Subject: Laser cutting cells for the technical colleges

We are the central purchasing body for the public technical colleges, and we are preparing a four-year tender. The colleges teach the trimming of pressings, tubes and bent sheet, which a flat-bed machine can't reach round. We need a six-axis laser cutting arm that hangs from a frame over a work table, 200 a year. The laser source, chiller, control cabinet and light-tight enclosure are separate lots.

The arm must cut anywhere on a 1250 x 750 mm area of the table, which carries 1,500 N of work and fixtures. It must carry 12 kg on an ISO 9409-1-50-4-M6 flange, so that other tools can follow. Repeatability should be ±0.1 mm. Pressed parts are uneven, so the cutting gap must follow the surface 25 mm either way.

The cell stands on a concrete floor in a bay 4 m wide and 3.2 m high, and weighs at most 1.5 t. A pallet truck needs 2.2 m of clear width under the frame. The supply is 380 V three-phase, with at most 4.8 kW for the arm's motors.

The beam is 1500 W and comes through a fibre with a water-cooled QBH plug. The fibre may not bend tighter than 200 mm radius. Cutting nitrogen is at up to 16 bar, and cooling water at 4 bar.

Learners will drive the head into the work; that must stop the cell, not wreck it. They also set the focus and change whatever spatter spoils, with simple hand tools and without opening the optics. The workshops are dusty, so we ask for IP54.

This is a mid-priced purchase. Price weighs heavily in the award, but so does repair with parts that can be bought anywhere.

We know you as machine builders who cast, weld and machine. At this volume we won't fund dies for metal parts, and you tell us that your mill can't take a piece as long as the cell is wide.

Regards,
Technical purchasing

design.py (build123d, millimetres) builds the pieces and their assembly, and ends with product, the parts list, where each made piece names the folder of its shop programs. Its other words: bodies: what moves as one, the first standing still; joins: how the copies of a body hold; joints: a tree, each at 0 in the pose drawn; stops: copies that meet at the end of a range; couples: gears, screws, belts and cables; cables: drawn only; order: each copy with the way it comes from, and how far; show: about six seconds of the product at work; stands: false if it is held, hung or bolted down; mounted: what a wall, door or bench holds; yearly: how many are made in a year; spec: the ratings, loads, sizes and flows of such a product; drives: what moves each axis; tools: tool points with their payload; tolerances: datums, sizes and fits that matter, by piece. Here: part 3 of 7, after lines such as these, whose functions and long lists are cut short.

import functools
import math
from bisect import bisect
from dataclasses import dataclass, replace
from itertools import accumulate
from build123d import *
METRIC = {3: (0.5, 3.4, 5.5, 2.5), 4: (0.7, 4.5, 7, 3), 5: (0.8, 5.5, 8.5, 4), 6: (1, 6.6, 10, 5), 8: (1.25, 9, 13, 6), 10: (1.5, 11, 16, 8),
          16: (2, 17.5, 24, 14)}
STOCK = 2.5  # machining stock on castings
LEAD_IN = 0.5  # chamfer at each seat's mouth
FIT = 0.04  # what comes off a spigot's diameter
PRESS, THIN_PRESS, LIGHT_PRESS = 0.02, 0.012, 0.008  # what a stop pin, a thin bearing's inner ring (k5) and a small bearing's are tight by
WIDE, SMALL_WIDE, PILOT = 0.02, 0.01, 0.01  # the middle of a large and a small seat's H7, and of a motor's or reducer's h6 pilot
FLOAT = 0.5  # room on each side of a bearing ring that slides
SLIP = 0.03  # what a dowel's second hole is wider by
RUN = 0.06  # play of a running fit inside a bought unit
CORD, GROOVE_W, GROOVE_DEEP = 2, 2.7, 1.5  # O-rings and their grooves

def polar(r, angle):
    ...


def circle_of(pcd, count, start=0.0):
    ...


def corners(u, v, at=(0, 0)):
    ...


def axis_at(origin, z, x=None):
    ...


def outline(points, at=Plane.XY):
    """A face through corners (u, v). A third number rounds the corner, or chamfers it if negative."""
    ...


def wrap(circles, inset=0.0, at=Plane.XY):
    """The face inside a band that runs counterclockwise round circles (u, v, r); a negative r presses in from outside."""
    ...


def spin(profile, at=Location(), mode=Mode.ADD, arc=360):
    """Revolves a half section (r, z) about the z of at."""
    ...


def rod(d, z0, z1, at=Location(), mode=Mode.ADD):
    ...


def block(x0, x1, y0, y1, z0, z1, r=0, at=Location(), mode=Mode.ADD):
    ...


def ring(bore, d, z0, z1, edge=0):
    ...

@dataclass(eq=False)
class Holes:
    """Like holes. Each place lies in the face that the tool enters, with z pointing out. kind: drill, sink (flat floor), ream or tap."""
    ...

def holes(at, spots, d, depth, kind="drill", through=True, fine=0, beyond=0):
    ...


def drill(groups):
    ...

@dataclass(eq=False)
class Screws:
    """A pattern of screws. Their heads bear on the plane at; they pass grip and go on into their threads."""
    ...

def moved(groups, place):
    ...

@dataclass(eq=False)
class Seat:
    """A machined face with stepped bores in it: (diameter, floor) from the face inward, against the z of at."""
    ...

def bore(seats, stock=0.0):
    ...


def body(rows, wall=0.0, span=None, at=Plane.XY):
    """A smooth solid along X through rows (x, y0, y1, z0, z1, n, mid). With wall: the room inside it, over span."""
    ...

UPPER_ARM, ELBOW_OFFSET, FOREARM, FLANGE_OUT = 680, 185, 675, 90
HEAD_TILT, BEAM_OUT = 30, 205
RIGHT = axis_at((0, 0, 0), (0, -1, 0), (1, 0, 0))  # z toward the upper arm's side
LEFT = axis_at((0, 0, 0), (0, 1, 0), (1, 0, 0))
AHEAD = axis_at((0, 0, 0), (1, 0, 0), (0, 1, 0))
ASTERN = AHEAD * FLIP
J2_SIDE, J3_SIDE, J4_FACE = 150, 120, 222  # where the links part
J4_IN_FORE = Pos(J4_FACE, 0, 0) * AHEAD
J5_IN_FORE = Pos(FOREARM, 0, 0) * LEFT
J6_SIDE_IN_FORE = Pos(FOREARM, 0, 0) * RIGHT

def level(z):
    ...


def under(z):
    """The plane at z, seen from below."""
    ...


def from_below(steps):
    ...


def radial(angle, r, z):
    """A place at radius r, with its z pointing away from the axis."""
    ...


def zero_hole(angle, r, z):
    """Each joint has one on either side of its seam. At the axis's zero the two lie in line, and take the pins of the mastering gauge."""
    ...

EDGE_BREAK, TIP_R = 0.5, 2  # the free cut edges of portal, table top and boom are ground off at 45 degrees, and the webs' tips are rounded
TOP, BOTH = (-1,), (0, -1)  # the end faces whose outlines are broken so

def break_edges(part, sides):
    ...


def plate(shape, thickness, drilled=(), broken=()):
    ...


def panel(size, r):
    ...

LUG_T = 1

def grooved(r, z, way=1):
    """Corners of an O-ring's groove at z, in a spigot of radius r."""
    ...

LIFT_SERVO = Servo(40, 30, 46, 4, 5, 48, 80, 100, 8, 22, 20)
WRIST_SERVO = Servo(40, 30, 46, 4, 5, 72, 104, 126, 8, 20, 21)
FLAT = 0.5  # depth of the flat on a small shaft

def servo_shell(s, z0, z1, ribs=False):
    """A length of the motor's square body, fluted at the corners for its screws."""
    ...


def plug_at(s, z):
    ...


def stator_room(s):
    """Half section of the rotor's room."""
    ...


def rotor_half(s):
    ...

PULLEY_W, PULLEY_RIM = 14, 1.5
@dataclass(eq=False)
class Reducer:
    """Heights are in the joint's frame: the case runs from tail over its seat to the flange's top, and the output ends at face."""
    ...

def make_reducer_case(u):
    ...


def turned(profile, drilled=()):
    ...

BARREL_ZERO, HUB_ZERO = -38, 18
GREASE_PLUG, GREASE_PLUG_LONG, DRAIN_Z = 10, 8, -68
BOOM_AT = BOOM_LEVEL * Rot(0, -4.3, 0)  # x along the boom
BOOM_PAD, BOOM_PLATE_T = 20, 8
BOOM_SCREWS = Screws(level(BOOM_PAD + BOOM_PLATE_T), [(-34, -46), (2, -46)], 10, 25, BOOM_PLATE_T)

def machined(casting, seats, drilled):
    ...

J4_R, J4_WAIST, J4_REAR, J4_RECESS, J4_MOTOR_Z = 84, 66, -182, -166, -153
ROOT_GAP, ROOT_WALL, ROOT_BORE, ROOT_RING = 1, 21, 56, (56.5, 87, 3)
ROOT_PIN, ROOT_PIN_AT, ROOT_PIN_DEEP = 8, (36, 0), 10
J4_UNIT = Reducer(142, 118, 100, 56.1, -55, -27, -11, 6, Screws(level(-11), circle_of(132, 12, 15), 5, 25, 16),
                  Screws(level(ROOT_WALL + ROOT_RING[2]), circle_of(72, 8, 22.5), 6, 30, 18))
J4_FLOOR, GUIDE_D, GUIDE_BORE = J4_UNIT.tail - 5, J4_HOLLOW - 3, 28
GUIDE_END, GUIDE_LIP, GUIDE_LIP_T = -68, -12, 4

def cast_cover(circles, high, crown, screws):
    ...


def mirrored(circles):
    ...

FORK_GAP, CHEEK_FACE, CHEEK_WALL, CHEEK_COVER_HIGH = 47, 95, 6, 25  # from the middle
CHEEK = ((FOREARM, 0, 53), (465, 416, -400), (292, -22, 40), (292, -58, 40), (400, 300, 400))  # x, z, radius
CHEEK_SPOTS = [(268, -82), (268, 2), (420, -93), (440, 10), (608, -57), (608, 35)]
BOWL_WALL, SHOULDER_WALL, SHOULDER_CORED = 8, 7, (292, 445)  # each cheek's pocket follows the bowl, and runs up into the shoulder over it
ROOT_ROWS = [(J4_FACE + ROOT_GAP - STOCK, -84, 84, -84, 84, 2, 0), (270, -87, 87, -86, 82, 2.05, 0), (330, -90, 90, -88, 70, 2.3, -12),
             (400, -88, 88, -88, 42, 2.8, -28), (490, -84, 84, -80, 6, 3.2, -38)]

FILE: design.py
CHEEK_BOSS = 10  # for the M4 screws of covers and motor plates: slim enough to freeze with the wall
HUNG_BOSSES, COVER_BOSS_LONG = (CHEEK_SPOTS[2], CHEEK_SPOTS[4]), 20  # these two hang on the thin lower wall, and end just under their threads
BOWL_R, RING_R, RING_TOP, GUIDE_R = 66, 56, 33, 44
GUIDE_SCREWS = Screws(level(RING_TOP - 4), circle_of(72, 2, 90), 4, 16, RING_TOP - 4 - ROOT_WALL)
WRIST_TEETH, WRIST_APART, WRIST_SLANT = 20, 175, 10
WRIST_PULLEY_Z, MOTOR_PLATE_T = CHEEK_FACE + 4, 3
GEAR_HEAD = 20  # half the side of the wrist motors' bevel gear head
DRIVE_LINES = [J5_IN_FORE * Rot(0, 0, 180 - WRIST_SLANT), J6_SIDE_IN_FORE * Rot(0, 0, 180 + WRIST_SLANT)]  # x from the wrist to each motor
MOTOR_PLATE, PLATE_SLOT = (56, 84), 4
PLATE_SCREWS = Screws(level(CHEEK_FACE + MOTOR_PLATE_T), corners(36, 70, (WRIST_APART, 0)), 4, 12, MOTOR_PLATE_T)
# The belts run over these screws, which lie flush, 2.5 under the face of the pulleys' inner flanges
GEAR_HEAD_SCREWS = Screws(level(CHEEK_FACE + MOTOR_PLATE_T), corners(32, 32, (WRIST_APART, 0)), 3, 10, MOTOR_PLATE_T, flush=True)
CHEEK_SCREWS = [Screws(side * level(CHEEK_FACE + 8), [(x, way * z) for x, z in CHEEK_SPOTS], 4, 16, 8) for side, way in ((LEFT, -1), (RIGHT, 1))]
WRIST_HALF, WRIST_BORE, WRIST_FLOOR = 45, 44, 35
PRESSURE_RING = (20, 43, 3)  # spreads the load of J5's output screws over the wrist's casting
J5_UNIT = Reducer(93, 72, 56, 19, 89, 62, 74, 43, Screws(level(74), circle_of(82, 8, 22.5), 5, 25, 12),
                  Screws(under(WRIST_FLOOR - PRESSURE_RING[2]), circle_of(32, 8), 6, 20, 8 + PRESSURE_RING[2]), sealed=44, web=10)
J5_RATIO, J6_RATIO = 100, 50
FORK_BEARING, FORK_BEARING_Z = (60, 78, 10), 51  # its outer ring floats, since the reducer locates the wrist
KEEPER_T, KEEPER_Z = 3, FORK_BEARING_Z + FORK_BEARING[2] + FLOAT
KEEPER_SCREWS = Screws(level(KEEPER_Z + KEEPER_T), circle_of(86, 4, 45), 3, 10, KEEPER_T)
ROOT_PAD, ROOT_PAD_TOP = (J4_FACE + 5, 268, -30, 30), 90  # for the user's fittings
CABLE_PORT, PORT_HOLE = (322, -28), 20
CHEEK_LEADS = [(4.5, -3, 0), (4, 3, 0)]  # each port's grommet seals and grips a motor's power and encoder lead: diameter, x, y
# Two bolts through both cheeks hold the casting on the mill, and plugs close their holes
FORK_BOLTS, FORK_BOLT_HOLE = [(385, -45), (590, -12)], 8
FORK_TOOLING = [Holes(tuple(Pos(x, 0, z) * side * level(FORK_GAP + CHEEK_WALL) for x, z in FORK_BOLTS), FORK_BOLT_HOLE, CHEEK_WALL) for side in (LEFT, RIGHT)]
FORE_SEATS = [from_below([(2 * J4_R + 12, ROOT_GAP), (J4_UNIT.output + WIDE, J4_UNIT.face), (ROOT_BORE, ROOT_WALL + 6)]).moved(J4_IN_FORE),
              Seat(J5_IN_FORE, [(95, J5_UNIT.seat), (J5_UNIT.spigot + WIDE, FORK_GAP - 6)], 40),
              Seat(J6_SIDE_IN_FORE, [(95, KEEPER_Z), (FORK_BEARING[1] + WIDE, FORK_BEARING_Z - FLOAT), (73, FORK_GAP - 6)], 40)]
ROOT_HOLES = [holes(J4_IN_FORE * under(J4_UNIT.face), J4_UNIT.output_screws.spots, METRIC[J4_UNIT.output_screws.d][1], ROOT_WALL - J4_UNIT.face)]
FORE_HOLES = (FORK_TOOLING + ROOT_HOLES + moved(GUIDE_SCREWS.tapped() + [zero_hole(90, ROOT_PAD_TOP, HUB_ZERO)], J4_IN_FORE)
              + moved(J5_UNIT.case_screws.tapped(J5_UNIT.seat - FORK_GAP) + [zero_hole(-90, CHEEK[0][2], FORK_GAP + 10)], J5_IN_FORE)
              + moved(KEEPER_SCREWS.tapped(), J6_SIDE_IN_FORE)
              + [g for line in DRIVE_LINES for g in moved(PLATE_SCREWS.tapped(), line)] + [g for s in CHEEK_SCREWS for g in s.tapped()])


@functools.cache
def forearm_casting():
    root, hollow = body(ROOT_ROWS), body(ROOT_ROWS, SHOULDER_WALL, SHOULDER_CORED)
    with BuildPart() as fork:
        add(root)
        block(*ROOT_PAD, 70, ROOT_PAD_TOP, 8)
        for way in (1, -1):
            with BuildPart() as cheek:
                extrude(wrap(CHEEK, 0, Plane.XZ.offset(-way * (CHEEK_FACE + STOCK))), CHEEK_FACE + STOCK - FORK_GAP, dir=(0, -way, 0))
                fillet(cheek.faces().sort_by(Axis((0, 0, 0), (0, way, 0)))[0].edges(), 5)
        extrude(outline([(272, -FORK_GAP, 30), (600, -FORK_GAP), (600, FORK_GAP), (272, FORK_GAP, 30)]), 150, both=True, mode=Mode.SUBTRACT)
        spin([(0, ROOT_WALL + STOCK), (GUIDE_R + 1, ROOT_WALL + STOCK), (GUIDE_R + 1, RING_TOP), (RING_R, RING_TOP, 2), (RING_R + 2, RING_TOP - 6, 2),
              (BOWL_R, RING_TOP - 6, 5), (BOWL_R, 50, 15), (FORK_GAP - 4, 76), (0, 76)], J4_IN_FORE, Mode.SUBTRACT)
        for way, line, screws in zip((1, -1), DRIVE_LINES, CHEEK_SCREWS):
            with BuildPart(mode=Mode.SUBTRACT):
                add(hollow)
                block(*SHOULDER_CORED, *sorted((way * (FORK_GAP + CHEEK_WALL), way * CHEEK_FACE)), 0, ROOT_PAD_TOP, mode=Mode.INTERSECT)
                extrude(wrap(CHEEK, CHEEK_WALL, Plane.XZ.offset(-way * (CHEEK_FACE + 5))), CHEEK_FACE + 5 - FORK_GAP - CHEEK_WALL, dir=(0, -way, 0))
                spin([(0, 0), (BOWL_R + BOWL_WALL, 0), (BOWL_R + BOWL_WALL, 54, 20), (FORK_GAP, 84), (0, 84)], J4_IN_FORE, Mode.SUBTRACT)
                rod(110, 0, 70, line, Mode.SUBTRACT)
                for place in PLATE_SCREWS.moved(line).places:
                    rod(CHEEK_BOSS, -70, 10, place, Mode.SUBTRACT)
                for spot, place in zip(CHEEK_SPOTS, screws.places):
                    rod(CHEEK_BOSS, -screws.grip - COVER_BOSS_LONG if spot in HUNG_BOSSES else -70, 10, place, Mode.SUBTRACT)
        rod(PORT_HOLE, -FORK_GAP - 10, FORK_GAP + 10, Pos(CABLE_PORT[0], 0, CABLE_PORT[1]) * LEFT, Mode.SUBTRACT)
        bore(FORE_SEATS, STOCK)
    return fork.part


def root_slot():
    """The dowel's slot points at the axis, so the pilot alone centres the forearm."""
    with BuildSketch(J4_IN_FORE * Pos(*ROOT_PIN_AT, J4_UNIT.face)) as slot:
        SlotOverall(ROOT_PIN + 1, ROOT_PIN + SLIP)
    return slot.sketch.face()


def make_forearm():
    casting = forearm_casting()
    with BuildPart() as fork:
        add(casting)
        block(200, 800, -CHEEK_FACE, CHEEK_FACE, -150, 150, mode=Mode.INTERSECT)
        bore(FORE_SEATS)
        rod(2 * GUIDE_R, ROOT_WALL, RING_TOP, J4_IN_FORE, Mode.SUBTRACT)
        extrude(root_slot(), ROOT_WALL - J4_UNIT.face, mode=Mode.SUBTRACT)
        drill(FORE_HOLES)
    return fork.part


def make_root_ring():
    bore_d, d, thick = ROOT_RING
    return turned(ring(bore_d, d, 0, thick), [holes(level(thick), s.spots, METRIC[s.d][1], thick) for s in (J4_UNIT.output_screws, GUIDE_SCREWS)])


LEFT_COVER = (mirrored(CHEEK), CHEEK_COVER_HIGH, 16, CHEEK_SCREWS[0])
RIGHT_COVER = (CHEEK, CHEEK_COVER_HIGH, 16, CHEEK_SCREWS[1])


def make_left_cover():
    return cast_cover(*LEFT_COVER)


def make_right_cover():
    return cast_cover(*RIGHT_COVER)


def make_cable_guide():
    """Lines J4's reducer, carries the grommet at the coil's end in a lip, and covers the screws in the forearm's root."""
    end, pilot, seat, r = GUIDE_END, J4_UNIT.face + 6, ROOT_WALL + ROOT_RING[2], ROOT_BORE / 2 - 0.2
    heads = holes(under(seat), [(x, -y) for x, y in J4_UNIT.output_screws.spots], 11.5, 7, "sink", False)
    lip = [(GUIDE_BORE / 2, GUIDE_LIP), (PORT_HOLE / 2, GUIDE_LIP, -LEAD_IN), (PORT_HOLE / 2, GUIDE_LIP - GUIDE_LIP_T), (GUIDE_BORE / 2, GUIDE_LIP - GUIDE_LIP_T)]
    return turned([(GUIDE_BORE / 2, end, -1), (GUIDE_D / 2, end, -0.5), (GUIDE_D / 2, pilot), (r, pilot, -1), (r, seat), (GUIDE_R, seat),
                   (GUIDE_R, RING_TOP, 1.5), (GUIDE_BORE / 2, RING_TOP, 8), *lip], [heads] + GUIDE_SCREWS.clear(4))


def make_motor_plate():
    with BuildPart() as part:
        with BuildSketch(Plane.XY.offset(CHEEK_FACE)):
            with Locations((WRIST_APART, 0)):
                RectangleRounded(*MOTOR_PLATE, 7)
                Circle(10, mode=Mode.SUBTRACT)
            with Locations(*PLATE_SCREWS.spots):
                SlotCenterToCenter(PLATE_SLOT, 4.5, mode=Mode.SUBTRACT)
        extrude(amount=MOTOR_PLATE_T)
        drill(GEAR_HEAD_SCREWS.clear())
    return part.part


# The wrist motors lie along the cheeks, and end in a bevel gear head. In the motor's frame the head's shaft points to +x.
GEAR_HEAD_Z = 34
WRIST_MOTOR = Pos(WRIST_APART + GEAR_HEAD_Z, 0, CHEEK_FACE - GEAR_HEAD) * axis_at((0, 0, 0), (-1, 0, 0), (0, 0, 1))
HEAD_SHAFT = axis_at((0, 0, GEAR_HEAD_Z), (1, 0, 0), (0, 0, -1))
GEAR_HEAD_HOLES = moved(GEAR_HEAD_SCREWS.tapped(), WRIST_MOTOR.inverse())
WRIST_SHAFT = 10
WRIST_PLUGS = {"J5": Rot(0, 0, 90), "J6": Rot(0, 0, -90)}

def make_wrist_stator():
    s = WRIST_SERVO
    with BuildPart() as stator:
        block(-GEAR_HEAD, GEAR_HEAD, -GEAR_HEAD, GEAR_HEAD, -s.flange, GEAR_HEAD_Z + GEAR_HEAD)
        servo_shell(s, -s.stator, -s.flange)
        for turn in WRIST_PLUGS.values():  # a socket on either side, for left or right fitting
            rod(12, -6, s.side / 9, turn * plug_at(s, s.stator - s.side / 6))
        spin(stator_room(s), mode=Mode.SUBTRACT)
        rod(s.shaft + RUN, 0, GEAR_HEAD_Z, mode=Mode.SUBTRACT)
        block(-13, 12.1, -12, 12, GEAR_HEAD_Z - 13, GEAR_HEAD_Z + 12, mode=Mode.SUBTRACT)
        rod(WRIST_SHAFT + RUN, 0, GEAR_HEAD, HEAD_SHAFT, Mode.SUBTRACT)
        drill(GEAR_HEAD_HOLES)
    return stator.part


def make_wrist_rotor():
    z = GEAR_HEAD_Z
    return turned(rotor_half(WRIST_SERVO)[:-2] + [(4, z - 12), (10, z - 12), (10, z - 10.5), (5, z - 5.5), (0, z - 5.5)])


def make_gear_head_shaft():
    end = GEAR_HEAD + 4 + PULLEY_W
    with BuildPart() as shaft:
        spin([(0, 5.5), (5, 5.5), (10, 10.5), (10, 12), (WRIST_SHAFT / 2, 12), (WRIST_SHAFT / 2, end, -0.5), (0, end)])
        block(WRIST_SHAFT / 2 - FLAT, 6, -6, 6, GEAR_HEAD + 4, end, mode=Mode.SUBTRACT)
    return shaft.part


# ---------------------------------------------------------------- wrist
WRIST_R, NOSE_R, NOSE_COLLAR = 49, 45, 47
J6_UNIT = Reducer(84, 60, 50, 19, 35, 62, 75, 79, Screws(level(70.5), circle_of(72, 6, 30), 4, 16, 8.5),
                  Screws(level(85.5), circle_of(43, 8, 22.5), 4, 14, 6.5), sunk=4.5, web=15)
# The mitre gears run in grease, in a room that three O-rings and a lip seal close. A shim behind each sets the mesh
MITRE_MODULE, MITRE_TEETH, MITRE_BACK, MITRE_BORE, MITRE_SCREW_Z = 1.5, 20, 26, 8, 21.5
SHIM, CROSS_SEAL = (MITRE_BORE, 14, 0.5), (12, 19, 4)
MITRE_SHOULDER, HUB_SEAL_Z = MITRE_BACK + SHIM[2], WRIST_FLOOR + 5
CROSS_BEARING = (10, 19, 5)  # the input shafts of J5 and J6 run in two each as well
CROSS_BEARING_Z, J5_BEARINGS, J6_BEARINGS = WRIST_FLOOR + 5, (J5_UNIT.tail, 54), (J6_UNIT.tail - 6, 58)
HUB_END = WRIST_PULLEY_Z - 3
HUB_SCREWS = Screws(level(FORK_BEARING_Z + FORK_BEARING[2] + 1), circle_of(51.5, 4, 45), 4, 25, FORK_BEARING_Z + FORK_BEARING[2] + 1 - WRIST_HALF)
# The cross shaft's two bearings are tight on it, and slide into the hub from either end, each against its shoulder
HUB_JOURNAL, HUB_SEAT, HUB_SPIGOT = (FORK_BEARING[0] + THIN_PRESS) / 2, (CROSS_BEARING[1] + SMALL_WIDE) / 2, (WRIST_BORE - PILOT) / 2
WRIST_HUB = [(HUB_SEAT, WRIST_FLOOR, -LEAD_IN), (HUB_SPIGOT, WRIST_FLOOR, -LEAD_IN), *grooved(HUB_SPIGOT, HUB_SEAL_Z), (HUB_SPIGOT, WRIST_HALF),
             (32, WRIST_HALF), (32, FORK_BEARING_Z), (HUB_JOURNAL, FORK_BEARING_Z), (HUB_JOURNAL, HUB_SCREWS.at.position.Z, -LEAD_IN),
             (15, HUB_SCREWS.at.position.Z), (15, HUB_END, -LEAD_IN), (HUB_SEAT, HUB_END, -LEAD_IN), (HUB_SEAT, HUB_END - 5), (8, HUB_END - 5),
             (8, CROSS_BEARING_Z + 5), (HUB_SEAT, CROSS_BEARING_Z + 5)]
CROSS_END = WRIST_PULLEY_Z + PULLEY_W
CROSS_SHAFT = [(0, 12), (MITRE_BORE / 2, 12, -LEAD_IN), (MITRE_BORE / 2, MITRE_SHOULDER), (CROSS_SEAL[0] / 2, MITRE_SHOULDER, -LEAD_IN),
               (CROSS_SEAL[0] / 2, CROSS_BEARING_Z), ((WRIST_SHAFT + LIGHT_PRESS) / 2, CROSS_BEARING_Z),
               ((WRIST_SHAFT + LIGHT_PRESS) / 2, CROSS_END, -LEAD_IN), (0, CROSS_END)]
CROSS_FLATS = [(MITRE_BORE / 2, 12, MITRE_BACK - 1), (WRIST_SHAFT / 2, WRIST_PULLEY_Z, CROSS_END)]
MITRE_HOLES = [holes(axis_at((11, 0, MITRE_SCREW_Z), (1, 0, 0)), [(0, 0)], 4, 7.5, "tap")]
# ISO 9409-1-50-4-M6. The flange's own screws lie sunk in its face, so the centring bore is whole, and free to its floor.
TOOL_PILOT, TOOL_PILOT_DEEP, TOOL_SPIGOT, TOOL_PIN = 31.5, 7, 5.5, (25, 0)
TOOL_FLANGE = [(5, J6_UNIT.face), (J6_UNIT.output / 2, J6_UNIT.face), (J6_UNIT.output / 2, 76, -LEAD_IN), (39, 76, -LEAD_IN), (39, 84, -1), (31.5, 84),
               (31.5, FLANGE_OUT, -LEAD_IN), (TOOL_PILOT / 2, FLANGE_OUT, -LEAD_IN), (TOOL_PILOT / 2, FLANGE_OUT - TOOL_PILOT_DEEP),
               (5, FLANGE_OUT - TOOL_PILOT_DEEP)]
ADAPTER_T = 12
TOOL_SCREWS = Screws(level(FLANGE_OUT + ADAPTER_T - 6.5), circle_of(50, 4, 45), 6, 14, ADAPTER_T - 6.5)
TOOL_FLANGE_HOLES = (J6_UNIT.output_screws.clear(FLANGE_OUT - J6_UNIT.output_screws.at.position.Z) + TOOL_SCREWS.tapped(FLANGE_OUT - 76)
                     + [holes(level(FLANGE_OUT), [TOOL_PIN], 6, 7, "ream", False), zero_hole(60, 39, 79.5)])
WRIST_SEATS = [Seat(LEFT, [(112, WRIST_HALF), (J5_UNIT.output + WIDE, J5_UNIT.face)]), Seat(RIGHT, [(112, WRIST_HALF), (WRIST_BORE + WIDE, -WRIST_FLOOR)]),
               Seat(AHEAD, [(100, J6_UNIT.seat), (J6_UNIT.spigot + WIDE, J6_UNIT.tail - 3), (36, 8)])]
# one port takes the grease, and the other vents
WRIST_PORTS = Holes(tuple(LEFT * radial(angle, WRIST_R, 0) for angle in (135, 225)), GREASE_PLUG, 12, "tap", False, 1, WRIST_R - WRIST_BORE / 2 - 11)
WRIST_HOLES = (moved([holes(level(J5_UNIT.face), J5_UNIT.output_screws.spots, METRIC[J5_UNIT.output_screws.d][1], J5_UNIT.face - WRIST_FLOOR),
                      zero_hole(-90, WRIST_R, 30)], LEFT) + moved(HUB_SCREWS.tapped(), RIGHT)
               + moved(J6_UNIT.case_screws.tapped() + [zero_hole(60, NOSE_R - 0.5, 52)], AHEAD) + [WRIST_PORTS])


@functools.cache
def wrist_casting():
    with BuildPart() as wrist:
        half = WRIST_HALF + STOCK
        spin([(0, -half), (WRIST_R, -half, 9), (WRIST_R, half, 9), (0, half)], LEFT)
        spin([(0, 10), (NOSE_R - 4, 10), (NOSE_R - 3.5, NOSE_COLLAR - 1, 2), (NOSE_R - 0.5, NOSE_COLLAR, 1.5), (NOSE_R - 0.5, 56, 6),
              (NOSE_R - 3, J6_UNIT.seat + STOCK), (0, J6_UNIT.seat + STOCK)], AHEAD)
        bore(WRIST_SEATS, STOCK)
    return wrist.part


def make_wrist():
    return machined(wrist_casting(), WRIST_SEATS, WRIST_HOLES)


def make_j5_case():
    """This unit's output passes through its spigot, and its input shaft leaves by the lid."""
    u = J5_UNIT
    r, inside = (u.spigot - PILOT) / 2, (u.output - PILOT + RUN) / 2
    return turned([(inside, FORK_GAP + 1), (r, FORK_GAP + 1, -0.8), (r, u.seat), (u.flange / 2, u.seat, -0.5), (u.flange / 2, u.top, -0.5),
                   (r - 2, u.top), (r - 2, u.tail + 6, -2), (7, u.tail + 6), (7, u.tail + 5), (CROSS_BEARING[1] / 2, u.tail + 5),
                   (CROSS_BEARING[1] / 2, u.tail - 0.9), (inside, u.tail - 0.9), *u.collar(RUN)], u.case_screws.clear())


def make_pressure_ring():
    bore_d, d, thick = PRESSURE_RING
    return turned(ring(bore_d, d, 0, thick), [holes(level(thick), J5_UNIT.output_screws.spots, METRIC[J5_UNIT.output_screws.d][1], thick)])


def flatted_shaft(profile, flats):
    with BuildPart() as shaft:
        spin(profile)
        for r, z0, z1 in flats:
            block(r - FLAT, r + 1, -r, r, z0, z1, mode=Mode.SUBTRACT)
    return shaft.part


def wave_generator(bearings):
    """The part of an input shaft's half section that lies between its two bearings."""
    low, high, r = min(bearings) + CROSS_BEARING[2], max(bearings), CROSS_BEARING[0] / 2
    return [(r, low), (6, low), (6, low + 2.5), (9.3, low + 2.5), (9.3, high - 2.5), (6, high - 2.5), (6, high), (r, high)]


def make_j5_input():
    r, end = WRIST_SHAFT / 2, min(J5_BEARINGS)
    return flatted_shaft([(0, end), (r, end), *wave_generator(J5_BEARINGS), (r, CROSS_END, -0.5), (0, CROSS_END)], CROSS_FLATS[1:])


def make_j6_case():
    """Its lid holds the input shaft's outer bearing."""
    case, tail, seat, z = make_reducer_case(J6_UNIT), J6_UNIT.tail, CROSS_BEARING[1] / 2, J6_BEARINGS[0]
    with BuildPart() as lidded:
        add(case)
        spin([(7, z - 1), (14, z - 1, -0.5), (14, tail - 2), (27, tail - 2), (27, tail), (seat, tail), (seat, z), (7, z)])
    return lidded.part


def make_j6_input():
    r, end = CROSS_BEARING[0] / 2, max(J6_BEARINGS) + CROSS_BEARING[2]
    return flatted_shaft([(0, 12), (MITRE_BORE / 2, 12, -0.5), (MITRE_BORE / 2, MITRE_SHOULDER), (r, MITRE_SHOULDER), *wave_generator(J6_BEARINGS),
                          (r, end), (0, end)], CROSS_FLATS[:1])


def make_cross_shaft():
    return flatted_shaft(CROSS_SHAFT, CROSS_FLATS)


def make_wrist_hub():
    return turned(WRIST_HUB, HUB_SCREWS.clear())


def make_bearing_keeper():
    return turned(ring(73, 94, KEEPER_Z, KEEPER_Z + KEEPER_T), KEEPER_SCREWS.clear())


def make_mitre_gear():
    """The teeth's cone has its apex at the origin, with a gap on +x."""
    # one of a lapped spiral pair, whose teeth are drawn straight
    m, r = MITRE_MODULE, MITRE_MODULE * MITRE_TEETH / 2
    cone = lambda up, f=1.0: (f * (r + up * math.sqrt(0.5)), f * (r - up * math.sqrt(0.5)))
    flank = [(-1.25 * m, 0.44 * m), (-0.5 * m, 0.66 * m), (0, 0.83 * m), (0.5 * m, 1.07 * m), (1.2 * m, 1.5 * m)]
    gap = lambda f: Wire.make_polygon([(cone(up, f)[0], side * half * f, cone(up, f)[1]) for side in (1, -1) for up, half in flank[::side]])
    space = Solid.make_loft([gap(0.6), gap(1.1)], True)
    with BuildPart() as gear:
        spin([(MITRE_BORE / 2 + 0.01, 12), cone(-1.6 * m, 0.72), cone(m, 0.72), cone(m), cone(-1.7 * m), (11, cone(-1.7 * m)[1]), (11, MITRE_BACK),
              (MITRE_BORE / 2 + 0.01, MITRE_BACK)])
        with PolarLocations(0, MITRE_TEETH):
            add(space, mode=Mode.SUBTRACT)
        drill(MITRE_HOLES)
    return gear.part


def make_tool_flange():
    return turned(TOOL_FLANGE, TOOL_FLANGE_HOLES)


# ---------------------------------------------------------------- boom, in its own frame: x along it, z down
BOOM_BAR, BOOM_WALL, BOOM_X = (30, 40), 2, (-310, 640)
BOOM_ROD, ROD_X, ROD_TIP, ROD_BEND, ROD_Y = 15, (520, 935), 62, 24, 22.5
BOOM_PLATE = [(-290, -26, 5), (-130, -26), (-60, -64), (17, -64, 8), (17, 22, 5), (-290, 22, 5)]
BOOM_HOLES = [holes(Pos(0, BOOM_BAR[0] / 2, 7) * LEFT, [(290, 0), (345, 0)], 8, BOOM_BAR[0])]  # for the user's fittings
BALANCER_AT = BOOM_AT * Pos(720, ROD_Y, 0) * AHEAD * Rot(0, 0, -12)  # z along the rod, y toward the hoses' pull


def make_boom_plate():
    with BuildPart() as part:
        extrude(outline(BOOM_PLATE, Plane.XY.offset(BOOM_PAD)), BOOM_PLATE_T, dir=(0, 0, 1))
        break_edges(part, BOTH)
        drill(BOOM_SCREWS.clear())
    return part.part


def make_boom_bar():
    with BuildPart() as bar:
        with BuildSketch(Plane.YZ.offset(BOOM_X[0])):
            RectangleRounded(*BOOM_BAR, 2 * BOOM_WALL)
            RectangleRounded(BOOM_BAR[0] - 2 * BOOM_WALL, BOOM_BAR[1] - 2 * BOOM_WALL, BOOM_WALL, mode=Mode.SUBTRACT)
        extrude(amount=BOOM_X[1] - BOOM_X[0])
        chamfer(bar.edges().filter_by(Plane.YZ), EDGE_BREAK)
        drill(BOOM_HOLES)
    return bar.part


def make_boom_rod():
    with BuildPart() as part:
        with BuildLine():
            FilletPolyline((ROD_X[0], 0, 0), (ROD_X[1], 0, 0), (ROD_X[1], 0, -ROD_TIP), radius=ROD_BEND)
        with BuildSketch(Plane.YZ.offset(ROD_X[0])):
            Circle(BOOM_ROD / 2)
        sweep()
    return part.part


BALANCER_DROP, BALANCER_END, ROPE_OUT = 82, 152, 4
ROPE_TRAVEL = 1200
ROPE_AT = Pos((BALANCER_AT * Pos(0, BALANCER_END, 0)).position)  # z plumb


def make_balancer():
    """It hangs by its eye on the boom's rod."""
    with BuildPart() as reel:
        extrude(outline([(-18, 20, 10), (18, 20, 10), (48, 50, 25), (48, 110, 25), (16, BALANCER_END, 10), (-16, BALANCER_END, 10), (-48, 110, 25),
                         (-48, 50, 25)]), 20, both=True)
        fillet(reel.faces().filter_by(Plane.XY).edges(), 7)
        rod(72, -23, 23, Pos(0, BALANCER_DROP, 0))
        rod(16, -27, 27, Pos(0, BALANCER_DROP, 0))
        with Locations((0, 3, 0)):
            Torus(BOOM_ROD / 2 + 6, 3)
        rod(5, 16, 24, LEFT)
    return reel.part


def make_balancer_hook():
    """It hangs on the rope, and carries the bundle by a tie."""
    with BuildPart() as hook:
        rod(6, 0, 7)
        with Locations(Pos(0, 0, 14) * LEFT):
            Torus(8, 2)
    return hook.part


# ---------------------------------------------------------------- adapter, bracket and lift
MOUNT_FACE = FLANGE_OUT + ADAPTER_T  # heights in J6's frame
STEM_END = FLANGE_OUT + 42
CRASH_SCREWS = Screws(level(MOUNT_FACE + 6), circle_of(62, 4, 22.5), 5, 14, 6)
ADAPTER = [(10, FLANGE_OUT - TOOL_SPIGOT), ((TOOL_PILOT - FIT) / 2, FLANGE_OUT - TOOL_SPIGOT, -LEAD_IN), ((TOOL_PILOT - FIT) / 2, FLANGE_OUT),
           (39, FLANGE_OUT, -1), (39, MOUNT_FACE, -1), (15, MOUNT_FACE, -LEAD_IN), (15, MOUNT_FACE - 4), (10, MOUNT_FACE - 4)]
ADAPTER_HOLES = TOOL_SCREWS.clear(6.5) + CRASH_SCREWS.tapped(ADAPTER_T) + [holes(under(FLANGE_OUT), [TOOL_PIN], 6 + SLIP, 6, "ream", False)]
J6_IN_TOOL = Rot(0, -HEAD_TILT, 0) * Pos(-FLANGE_OUT, 0, 0) * AHEAD
STEM_SCREW = Screws(level(STEM_END + 12), [(0, 0)], 10, 25, 12)
STEM_R, STEM_PINS = 19, [(13, 0), (-13, 0)]
# In a crash the stem leaves its sprung seat, tilts on its ball and opens the trip switch
CRASH_CENTRE, CRASH_BALL, CRASH_TOP, CRASH_TILT = MOUNT_FACE + 8, 15, MOUNT_FACE + 14, 5
LIFT_X, LIFT_HALF, LIFT_TRAVEL = 110, 25, 60  # in the tool's frame
BRACKET_Z = (-2, 110)
STEM_OUT = STEM_END - FLANGE_OUT


def slope(out, across):
    """The tool's x and z of a point that lies out along J6 from the flange, and across from its axis."""
    return tuple(a + b for a, b in zip(polar(out, HEAD_TILT), polar(across, HEAD_TILT + 90)))


SLOPE_TOP = slope(STEM_OUT, (BRACKET_Z[0] - polar(STEM_OUT, HEAD_TILT)[1]) / math.cos(math.radians(HEAD_TILT)))
SLOPE_END = slope(STEM_OUT, 30)
BRACKET = [SLOPE_END, SLOPE_TOP, (LIFT_X, BRACKET_Z[0]), (LIFT_X, BRACKET_Z[1]), (SLOPE_END[0], BRACKET_Z[1], 3)]  # x, z
BRACKET_POCKET, BRACKET_FLOOR = [(*slope(STEM_OUT + 12, 33), 8), (*slope(STEM_OUT + 12, -20), 8), (LIFT_X - 14, 9.7, 8), (LIFT_X - 14, 102, 8),
                                 (slope(STEM_OUT + 12, 33)[0], 102, 8)], 13
LIFT_FACE = Pos(LIFT_X, 0, 0) * AHEAD  # its x is the tool's y, its y the tool's z
RAIL_SCREWS = Screws(LIFT_FACE * level(4), [(x, z) for x in (-13, 13) for z in (12, 100)], 4, 12, 4)
TERMINALS_AT, TERMINALS, TERMINALS_HIGH = Pos(77, BRACKET_FLOOR, 64) * RIGHT, (30, 52), 12
TERMINAL_SCREWS = Screws(TERMINALS_AT * level(4), [(-10, -30), (10, 30)], 3, 8, 4)
LID_AT, LID_T, LID_HOLE = Pos(0, -LIFT_HALF, 0) * RIGHT, 2, 32  # its x is the tool's x, its y the tool's z
LID_SCREWS = Screws(level(LID_T), [(LIFT_X - 7, 28), (LIFT_X - 7, 84), (SLOPE_END[0] + 4.5, 70)], 3, 8, LID_T)
LID_PORT = (TERMINALS_AT.position.X, TERMINALS_AT.position.Z)
# Each lead leaves the junction box through a hole of its own size in the entry plate, which seals and grips it: diameter, x, y
ENTRIES = {"earth": (3, 7, 6), "sensor": (4, -7, -6), "motor": (5, 0, -2), "encoder": (4, 0, -10), "upper switch": (3, 7, -6), "lower switch": (3, 0, 10),
           "trip switch": (3, -7, 6)}
RAIL_EARTH = Screws(Pos(LIFT_X + 9, -LIFT_HALF - 1, 126) * RIGHT * Rot(0, 0, 90), [(0, 0)], 6, 10, 1)
# Box and lid each have an earth screw of their own, whose toothed washers bite on a spot that is masked from the anodising
SMALL_TOOTHED_WASHER = (4.3, 8, 0.5)
BOX_STUD, LID_STUD = Pos(45, BRACKET_FLOOR, 92) * RIGHT * Rot(0, 0, 90), LID_AT * Pos(45, 92) * Rot(0, 0, 90)
BOX_EARTH = Screws(BOX_STUD * level(2 * SMALL_TOOTHED_WASHER[2] + LUG_T), [(0, 0)], 4, 8, 2 * SMALL_TOOTHED_WASHER[2] + LUG_T)
LID_EARTH = Screws(LID_STUD * level(LID_T + SMALL_TOOTHED_WASHER[2]), [(0, 0)], 4, 10, LID_T + BOX_EARTH.grip)
# The gland's cap squeezes a stepped rubber sleeve onto the supply hose, and onto the cable that runs on from it
HOSE_D, HOSE_CABLE, HOSE_GLAND_HIGH, HOSE_END, HOSE_SQUEEZE = 24, 10, 30, 8, 0.4
HOSE_GLAND = holes(under(BRACKET_Z[0]), [(77, 0)], 25, 12, "tap", fine=1.5)
HOSE_SEAL = [(10, -4), (10, 4), (14, 4), (14, HOSE_GLAND_HIGH - 2)]  # its outside
BRACKET_HOLES = (TERMINAL_SCREWS.tapped() + BOX_EARTH.tapped() + moved(LID_SCREWS.tapped(), LID_AT)
                 + moved([holes(under(STEM_END), [(0, 0)], 11, STEM_SCREW.grip),
                          holes(under(STEM_END), STEM_PINS, 5, 7, "ream", False, beyond=0.01)], J6_IN_TOOL) + RAIL_SCREWS.tapped()
                 + [holes(J6_IN_TOOL * level(FLANGE_OUT + 134), [(0, 0)], 17, 38), HOSE_GLAND])
RAIL_ENDS, RAIL_Z, BLOCK_LONG, BLOCK_FACE = (2, 118), (-34, 134), 56, 27
BLOCK_Z = sum(RAIL_ENDS) / 2
LIFT_COVER = (LIFT_X + BLOCK_FACE - 1, LIFT_X + BLOCK_FACE, -9, 9)  # a strip that runs through the block keeps spatter off the screw
SCREW_AXIS = Pos(LIFT_X + 20.5, 0, 0)  # the lift's ball screw
LIFT_MOTOR = SCREW_AXIS * level(RAIL_Z[0])
LIFT_LEAD = 5
COUPLING_SCREW = axis_at((9.5, 0, RAIL_Z[0] + 16), (1, 0, 0))
COUPLING_HOLES = [holes(COUPLING_SCREW, [(0, 0)], 4, 6.5, "tap")]
BLOCK_SCREWS = Screws(LIFT_FACE * level(BLOCK_FACE + 14 + 8), corners(26, 40, (0, BLOCK_Z)), 4, 16, 8)
SWITCH_OUT, SWITCH_GAP = 43, 2  # from the middle of the stroke, and from the flag
SWITCH_SCREWS = [Screws(Pos(LIFT_X + 7, LIFT_HALF + 7, BLOCK_Z + z) * LEFT, [(0, 0)], 3, 12, 7) for z in (-SWITCH_OUT, SWITCH_OUT)]
SLIDE_FACE = LIFT_X + BLOCK_FACE + 14


def make_adapter_plate():
    return turned(ADAPTER, ADAPTER_HOLES)


CRASH_HOLES = STEM_SCREW.tapped() + [holes(level(STEM_END), STEM_PINS[:1], 5 + SLIP, 8, "sink", False)]


def crash_ball(r, floor):
    with BuildPart() as ball:
        with Locations((0, 0, CRASH_CENTRE)):
            Sphere(r)
        split(bisect_by=Plane.XY.offset(floor), keep=Keep.TOP)
    return ball.part


def make_collision_mount():
    pilot, socket = 15 - FIT / 2, crash_ball(CRASH_BALL + RUN / 2, MOUNT_FACE - 0.5)
    with BuildPart() as case:
        spin([(0, MOUNT_FACE - 3), (pilot, MOUNT_FACE - 3, -0.5), (pilot, MOUNT_FACE), (37, MOUNT_FACE, -0.5), (37, MOUNT_FACE + 6, -1),
              (24, MOUNT_FACE + 6), (STEM_R, CRASH_TOP), (0, CRASH_TOP)])
        add(socket, mode=Mode.SUBTRACT)
        drill(CRASH_SCREWS.clear())
    return case.part


def make_collision_stem():
    ball = crash_ball(CRASH_BALL, MOUNT_FACE + 1.5)
    with BuildPart() as stem:
        add(ball)
        rod(2 * STEM_R, CRASH_TOP + round(STEM_R * math.tan(math.radians(CRASH_TILT)), 1), STEM_END)
        slot = wrap([(STEM_PINS[1][0] + u, 0, (5 + SLIP) / 2) for u in (-0.5, 0.5)], 0, Plane.XY.offset(STEM_END))  # for the second dowel
        extrude(slot, 8, dir=(0, 0, -1), mode=Mode.SUBTRACT)
        drill(CRASH_HOLES)
    return stem.part


def make_head_bracket():
    """Its pocket is the junction box for the lift's and the sensor's cables."""
    with BuildPart() as bracket:
        extrude(outline(BRACKET, Plane.XZ), LIFT_HALF, both=True)
        extrude(outline(BRACKET_POCKET, Plane.XZ.offset(-BRACKET_FLOOR)), LIFT_HALF + BRACKET_FLOOR, dir=(0, -1, 0), mode=Mode.SUBTRACT)
        drill(BRACKET_HOLES)
    return bracket.part


def make_bracket_lid():
    earth = LID_EARTH.moved(LID_AT.inverse()).clear()
    return plate(outline(BRACKET), LID_T, LID_SCREWS.clear() + earth + [holes(level(LID_T), [LID_PORT], LID_HOLE, LID_T)])


def make_hose_gland():
    lip, top = HOSE_D / 2 + 0.5, HOSE_GLAND_HIGH
    with BuildPart() as gland:
        spin([(7, -9), (12.5, -9), (12.5, 0), (16, 0), (16, top, 3), (lip, top), (lip, top - 2), *HOSE_SEAL[::-1], (7, HOSE_SEAL[0][1])])
        with BuildSketch():
            RegularPolygon(16.5, 6, major_radius=False)
            Circle(15, mode=Mode.SUBTRACT)
        extrude(amount=5)
    return gland.part


def make_hose_seal():
    hose, lead = (HOSE_D - HOSE_SQUEEZE) / 2, (HOSE_CABLE - HOSE_SQUEEZE) / 2
    return turned([*HOSE_SEAL, (hose, HOSE_SEAL[-1][1]), (hose, HOSE_END), (lead, HOSE_END), (lead, HOSE_SEAL[0][1])])


def make_entry_plate():
    r, top = LID_HOLE / 2, 3
    return turned([(0, -LID_T - 3), (r, -LID_T - 3), (r + 1.5, -LID_T), (r + 0.2, -LID_T), (r + 0.2, 0), (r + 3, 0), (r + 3, top, 1.5), (0, top)],
                  [holes(level(top), [(x, y)], d, top + LID_T + 3) for d, x, y in ENTRIES.values()])


def make_terminal_strip():
    with BuildPart() as strip:
        extrude(panel((TERMINALS[0], TERMINALS[1] + 16), 2), TERMINAL_SCREWS.grip, dir=(0, 0, 1))
        extrude(panel(TERMINALS, 1), TERMINALS_HIGH, dir=(0, 0, 1))
        with BuildSketch(Plane.XY.offset(TERMINALS_HIGH)):
            with GridLocations(9, 5, 3, 10):
                Circle(1.4)
        extrude(amount=-5, mode=Mode.SUBTRACT)
        drill(TERMINAL_SCREWS.moved(TERMINALS_AT.inverse()).clear())
    return strip.part


RAIL_HOLES = RAIL_EARTH.tapped() + moved(LIFT_SERVO.screws(12).tapped(), LIFT_MOTOR) + [g for s in SWITCH_SCREWS for g in s.tapped(7)]


def make_lift_rail():
    """A U-rail with the screw's bearing blocks and the motor's housing."""
    with BuildPart() as rail:
        block(LIFT_X, SLIDE_FACE - 0.5, -LIFT_HALF, LIFT_HALF, *RAIL_Z, 2)
        block(LIFT_X + 4, SLIDE_FACE, -18, 18, *RAIL_ENDS, mode=Mode.SUBTRACT)
        block(LIFT_X + BLOCK_FACE, SLIDE_FACE, -LIFT_HALF, LIFT_HALF, *RAIL_ENDS, mode=Mode.SUBTRACT)
        block(LIFT_X + 13, LIFT_X + 19, -20, 20, *RAIL_ENDS, mode=Mode.SUBTRACT)  # ball tracks
        spin([(0, RAIL_Z[0]), (15, RAIL_Z[0]), (15, RAIL_Z[0] + 4), (11, RAIL_Z[0] + 4), (11, -4), (4.03, -4), (4.03, RAIL_Z[1] - 5),
              (0, RAIL_Z[1] - 5)], SCREW_AXIS, Mode.SUBTRACT)
        drill(RAIL_SCREWS.clear() + RAIL_HOLES + [holes(SCREW_AXIS * COUPLING_SCREW * level(11), [(0, 0)], 6, 11)])
    return rail.part


def make_lift_block():
    z = (BLOCK_Z - BLOCK_LONG / 2, BLOCK_Z + BLOCK_LONG / 2)
    with BuildPart() as carriage:
        block(LIFT_X + 9, SLIDE_FACE, -17.95, 17.95, *z)
        block(LIFT_X + 13.04, LIFT_X + 18.96, -19.9, 19.9, *z)
        rod(8.1, *z, SCREW_AXIS, Mode.SUBTRACT)
        block(*(side + 0.3 * way for side, way in zip(LIFT_COVER, (-1, 1, -1, 1))), *z, mode=Mode.SUBTRACT)
        drill(BLOCK_SCREWS.tapped())
    return carriage.part


def make_lift_cover():
    with BuildPart() as strip:
        block(*LIFT_COVER, *RAIL_ENDS)
    return strip.part


def make_lift_screw():
    """With its coupling; the thread is not drawn."""
    return turned([(4, RAIL_Z[0] + 10), (9.5, RAIL_Z[0] + 10), (9.5, -4.1), (4, -4.1), (4, RAIL_Z[1] - 5.1), (0, RAIL_Z[1] - 5.1),
                   (0, RAIL_Z[0] + LIFT_SERVO.out + 0.5), (4, RAIL_Z[0] + LIFT_SERVO.out + 0.5)], COUPLING_HOLES)


def make_limit_switch():
    with BuildPart() as switch:
        block(-6, 6, -12, 12, -7, 0, 1.5)
        rod(7, 0, 1.5, Pos(0, 8, 0))  # lamp
        rod(3.4, -7, 0, mode=Mode.SUBTRACT)
    return switch.part


# ---------------------------------------------------------------- cutting head: z runs with the beam
BODY_HALF, BODY_Z, BODY_EDGE = 35, (-45, 105), 3
CELL_BORE, CELL_FLOOR, BEAM_BORE, WIDE_BORE = 38, 70, 23, 46
MOUNT_X, MOUNT_Y, MOUNT_Z_RANGE, MOUNT_BACK = (-72, 8), (-28, 42), (22, 98), SLIDE_FACE - BEAM_OUT
MOUNT_CHEEK = MOUNT_Y[1] - BODY_HALF
HEAD_MOUNT = [(MOUNT_BACK, MOUNT_Y[0]), (-BODY_HALF, MOUNT_Y[0]), (-BODY_HALF, BODY_HALF), (MOUNT_X[1], BODY_HALF), (MOUNT_X[1], MOUNT_Y[1]),
              (MOUNT_X[0], MOUNT_Y[1]), (MOUNT_X[0], BODY_HALF), (MOUNT_BACK, BODY_HALF)]
SIDE, OTHER_SIDE, FRONT = Pos(0, BODY_HALF, 0) * LEFT, Pos(0, -BODY_HALF, 0) * RIGHT, Pos(BODY_HALF, 0, 0) * AHEAD
HEAD_SCREWS = Screws(SIDE * level(MOUNT_CHEEK), [(x, -z) for x in (-26, 0) for z in (32, 62)], 5, 16, MOUNT_CHEEK)
# The flag's end reaches the middle of a limit switch 1 before the lift's stop
FLAG_HALF = SWITCH_OUT - LIFT_TRAVEL / 2 + 1
FLAG = (LIFT_X + 13 + SWITCH_GAP - BEAM_OUT, MOUNT_X[0], LIFT_HALF + 1, MOUNT_Y[1], BLOCK_Z - FLAG_HALF, BLOCK_Z + FLAG_HALF)
FLAG_SCREWS = Screws(Pos(FLAG[0], BODY_HALF + MOUNT_CHEEK / 2, BLOCK_Z) * ASTERN, [(0, -8), (0, 8)], 3, 14, FLAG[1] - FLAG[0])
HEAD_MOUNT_HOLES = moved(BLOCK_SCREWS.clear(BEAM_OUT - BODY_HALF - SLIDE_FACE - 8), Pos(-BEAM_OUT, 0, 0)) + HEAD_SCREWS.clear() + FLAG_SCREWS.tapped()
DRAWERS, SLOT, SLOT_END = (-32, 82), (42, 12), -20  # the cover glasses' drawers
DRAWER_FRONT, DRAWER_T = (62, 20), 4
DRAWER_SCREWS = Screws(FRONT * level(DRAWER_T), [(-27, 0), (27, 0)], 3, 10, DRAWER_T)
PULL, PULL_SIZE = Screws(FRONT * level(DRAWER_T), [(0, 0)], 3, 6, 0), (8, 7.5)  # the knob that draws it out
# A sprung PTFE seal sits tight in the drawer and holds the glass, and rides in over a ramp of 30 degrees. With the tray on the slot's far face it is
# squeezed by 0.6: from 0.3 to 0.85 at the limits of slot, seat, glass (0.1 each way) and seal (0.1 each way)
GLASS, GLASS_SEAT, GLASS_SEAL_HIGH, SEAL_PROUD, SLOT_RAMP, RAMP_ANGLE = (27.9, 4.1), 28, 3.2, 0.65, 1, 30
GLASS_FLOOR = SLOT[1] / 2 + SEAL_PROUD - GLASS_SEAL_HIGH - GLASS[1]
SEAL_GAP = 1.55  # depth of a face groove for an O-ring
# The tray fills its slot, and the drawer's front squeezes an O-ring that lies round the slot's mouth
TRAY_PLAY, FRONT_SEAL, FRONT_SEAL_OUT, FRONT_GROOVE = 0.05, (35, 1), 2.4, (1.5, 0.75)
DRAWER_BACK, DRAWER_TRAY = SLOT_END + 2, SLOT[1] / 2 - TRAY_PLAY
DRAWER_PLACES = [under(DRAWERS[0]), level(DRAWERS[1])]  # each seal faces away from the lenses
DRAWER_HOLES = DRAWER_SCREWS.clear() + PULL.tapped()
DRAWER_SEAT = Seat(Location(), [(40, DRAWER_TRAY), (GLASS_SEAT, GLASS_FLOOR), (BEAM_BORE, -DRAWER_TRAY - 1)])
FOCUS_Z, FOCUS_PLATE, FOCUS_T = 38, (42, 44), 3
FOCUS_AT = FRONT * Pos(0, FOCUS_Z, 0)
FOCUS_SCREWS = Screws(FRONT * level(FOCUS_T), corners(32, 34, (0, FOCUS_Z)), 3, 8, FOCUS_T)
# The knob is a nut on a stud that is locked in a blind hole of the focusing lens's cell, so no thread works inside the head. Loosened, it slides the
# cell along its slot; tightened, it draws the cell against the bore.
KNOB, STUD_LONG, STUD_DEEP, FOCUS_TRAVEL, BODY_SLOT = 4, 30, 3.5, 16, 5
# An O-ring in the bore beyond each end of that slot wipes the cell, and shuts the slot off from the lenses over the whole travel
WIPER, WIPER_GROOVE, WIPER_OUT = (37.5, 1.5), (40.5, 2), 13
WIPERS = (FOCUS_Z - WIPER_OUT, FOCUS_Z + WIPER_OUT)
# The lenses are plano-convex. The fibre ends in the collimator's focus, and at mid-travel the beam's focus lies just under the work's face
LENS_D, LENS_T, FOCUS_LENS_Z, COLLIMATOR_Z = 30, 6, 44, -6
FOCUS_F, COLLIMATOR_F, SILICA_INDEX, LENS_CROWN_R = 125, 100, 1.45, 13
# A cell's lens lies on z = 0, on a lip, and a threaded ring holds it down
CELL_R, CELL_CLEAR, CELL_THREAD, CELL_MOUTH, FOCUS_LIP, COLLIMATOR_LIP = (CELL_BORE - 0.06) / 2, 13.5, 32, 17, 29, 12
CELL_PLACES = [level(FOCUS_LENS_Z), Rot(0, 0, 180) * under(COLLIMATOR_Z)]
LENS_SEAT = [(CELL_THREAD / 2, CELL_MOUTH), (CELL_THREAD / 2, LENS_T), (LENS_D / 2 + 0.05, LENS_T), (LENS_D / 2 + 0.05, 0), (CELL_CLEAR, 0)]
FOCUS_CELL = [(BEAM_BORE / 2, -FOCUS_LIP), (CELL_R - LEAD_IN, -FOCUS_LIP), (CELL_R, 1.2 - FOCUS_LIP), (CELL_R, CELL_MOUTH - 1.2),
              (CELL_R - LEAD_IN, CELL_MOUTH), *LENS_SEAT, (CELL_CLEAR, -1.5), (BEAM_BORE / 2, -1.5)]
# As the cell slides, the shut-in air passes its lens by a hole along the cell's wall and one across the ring's nose
FOCUS_CELL_HOLES = [holes(radial(0, CELL_R, FOCUS_Z - FOCUS_LENS_Z), [(0, 0)], KNOB, STUD_DEEP + 1.1, "tap", False, beyond=1.1),
                    holes(under(-FOCUS_LIP), [(-LENS_D / 2 - 0.5, 0)], 3, FOCUS_LIP + LENS_T + 0.5, through=False)]

LENS_RING_HOLES = [holes(radial(90, LENS_D / 2, LENS_T + 1.5), [(0, 0)], 1.2, LENS_D / 2 - CELL_CLEAR)]
# The beam is centred in the nozzle by two fine screws, which slide the collimating lens's cell up to 1 each way against a spring plunger.
# All three bear on its cone, and so press it onto its shoulder
COLLIMATOR_R, FLANK, FLANK_SLOPE, CENTRING_Z, BALL_R = WIDE_BORE / 2 - 1, (-2, 8), 0.25, -10, 1.5
FLANK_END, WIDE_FLOOR = COLLIMATOR_R - FLANK_SLOPE * (FLANK[1] - FLANK[0]), COLLIMATOR_Z + COLLIMATOR_LIP
COLLIMATOR_CELL = [(CELL_CLEAR, -COLLIMATOR_LIP), (COLLIMATOR_R, -COLLIMATOR_LIP, -LEAD_IN), (COLLIMATOR_R, FLANK[0]), (FLANK_END, FLANK[1]),
                   (FLANK_END, CELL_MOUTH, -LEAD_IN), *LENS_SEAT]
BALL_TIP = COLLIMATOR_R - FLANK_SLOPE * (COLLIMATOR_Z - CENTRING_Z - FLANK[0]) + BALL_R * (math.hypot(1, FLANK_SLOPE) - 1)
CENTRING_SCREWS, PLUNGER = [radial(angle, BALL_TIP, CENTRING_Z) for angle in (45, -45)], radial(180, BALL_TIP, CENTRING_Z)
CENTRING_PITCH, CENTRING_LONG, PLUNGER_LONG, BODY_CORNER = 0.5, 16, 14, (2 * BODY_HALF - BODY_EDGE) * math.sqrt(0.5)
CENTRING_HOLES = [Holes(tuple(p * level(BODY_CORNER - BALL_TIP) for p in CENTRING_SCREWS), 4.5, BODY_CORNER - BODY_HALF, through=False),
                  Holes(tuple(p * level(BODY_HALF - BALL_TIP) for p in CENTRING_SCREWS), 4, BODY_HALF - WIDE_BORE / 2, "tap", fine=CENTRING_PITCH),
                  holes(PLUNGER * level(BODY_HALF - BALL_TIP), [(0, 0)], 5, BODY_HALF - WIDE_BORE / 2, "tap")]
RING_END, RING_SLOT = CELL_MOUTH - 1, (2, 1.2)
LENS_RING = [(CELL_CLEAR, LENS_T), (14.9, LENS_T), (14.9, LENS_T + 3), (CELL_THREAD / 2, LENS_T + 3, -0.7), (CELL_THREAD / 2, RING_END, -0.7),
             (CELL_CLEAR, RING_END)]
BARREL_SCREWS = Screws(under(BODY_Z[0] - 8), corners(16, 54), 4, 16, 8)
BARREL_TOP, SOCKET_THREAD = -105, 30
BARREL_END = DRAWERS[0] - SLOT[1] / 2
BARREL = [(BEAM_BORE / 2, BARREL_END, -SLOT_RAMP), ((WIDE_BORE - FIT) / 2, BARREL_END, -LEAD_IN), ((WIDE_BORE - FIT) / 2, BODY_Z[0]),
          (34, BODY_Z[0], -LEAD_IN), (34, BODY_Z[0] - 13, -1), (22, BODY_Z[0] - 13), (22, BARREL_TOP, -1), (SOCKET_THREAD / 2, BARREL_TOP), (SOCKET_THREAD / 2, BARREL_TOP + 14),
          (SOCKET_THREAD / 2 - 0.75, BARREL_TOP + 14), (SOCKET_THREAD / 2 - 0.75, BARREL_TOP + 20), (BEAM_BORE / 2, BARREL_TOP + 20)]
# The QBH receiver takes the plug's two lugs in bayonet slots, and its collar locks them there
SOCKET_TOP, QBH_BORE, COLLAR = -140, 16, (30.1, 35, 15)
QBH_LUG, QBH_LUG_Z, BAYONET, DUST_SEAL_Z = 3, SOCKET_TOP + 9, 40, SOCKET_TOP + 18
SOCKET = [(5, BARREL_TOP + 11), (SOCKET_THREAD / 2, BARREL_TOP + 11, -1), (SOCKET_THREAD / 2, BARREL_TOP + 3), (13.8, BARREL_TOP + 3),
          (13.8, BARREL_TOP), (23, BARREL_TOP, -1), (23, SOCKET_TOP + COLLAR[2], -1.5), (15, SOCKET_TOP + COLLAR[2]), (15, SOCKET_TOP),
          (QBH_BORE / 2, SOCKET_TOP, -LEAD_IN), (QBH_BORE / 2, BARREL_TOP - 3), (5, BARREL_TOP - 3)]
# The plug's water jacket runs between two nipples; it is drawn as one passage
JACKET, JACKET_Z, JACKET_BORE, NIPPLE_LONG = Rot(0, 0, 100) * Pos(6, 0, 0), (-156, -184), 3.5, 22
NIPPLES = [JACKET * level(z) * Rot(0, lean, 0) for z, lean in zip(JACKET_Z, (90, 135))]
CONE_SCREWS = Screws(level(BODY_Z[1] + 6), circle_of(53, 4, 45), 4, 14, 6)
CONE_END, LOCK_THREAD, CERAMIC_D, CERAMIC_PILOT = 144, 30, 26, 1.5  # a pilot in the cone's end centres the ceramic ring
CONE_RIM, RELIEF_R = CONE_END + CERAMIC_PILOT, LOCK_THREAD / 2 - 1.2
CONE_SEAL, CERAMIC_SEAL = (31, CORD), (12, CORD)
CONE_SEAL_D, CERAMIC_SEAL_D = (bore_d + 2 * cord + 0.2 for bore_d, cord in (CONE_SEAL, CERAMIC_SEAL))
CONE = [(11, BODY_Z[1] - 4.5), (15 - FIT / 2, BODY_Z[1] - 4.5, -LEAD_IN), (15 - FIT / 2, BODY_Z[1]), (32, BODY_Z[1], -LEAD_IN),
        (32, BODY_Z[1] + 6, -1), (21.5, BODY_Z[1] + 6), (15.5, CONE_END - 11), (RELIEF_R, CONE_END - 11), (RELIEF_R, CONE_END - 8),
        (LOCK_THREAD / 2, CONE_END - 8), (LOCK_THREAD / 2, CONE_RIM, -0.8), ((CERAMIC_D + SLIP) / 2, CONE_RIM, -0.3), ((CERAMIC_D + SLIP) / 2, CONE_END),
        (CERAMIC_SEAL_D / 2, CONE_END), (CERAMIC_SEAL_D / 2, CONE_END - SEAL_GAP), (6, CONE_END - SEAL_GAP), (6, CONE_END - 26), (11, BODY_Z[1] + 3)]
# The height sensor's lead ends in a socket whose sprung centre contact bears on a bare brass pin. The pin stands in two PTFE bushes, clear of the
# earthed cone, and its sprung tip bears on the contact in the ceramic ring, and so on the nozzle
SENSOR_AT, SOCKET_DEEP = Pos(0, -16.5, 126) * RIGHT, 4.5
PIN_R, PIN_HOLE, PIN_D, PIN_END, PIN_LONG, PIN_BUSH = 10.4, 3, 2, 1.5, 23, 3
PIN_AT = Pos(0, -PIN_R, CONE_END - PIN_LONG)
SENSOR_HOLES = [holes(SENSOR_AT * level(2.5), [(0, 0)], 8.5, 2.5, "sink", False), holes(SENSOR_AT, [(0, 0)], 5, SOCKET_DEEP + 0.8, "tap", False, fine=0.5)]
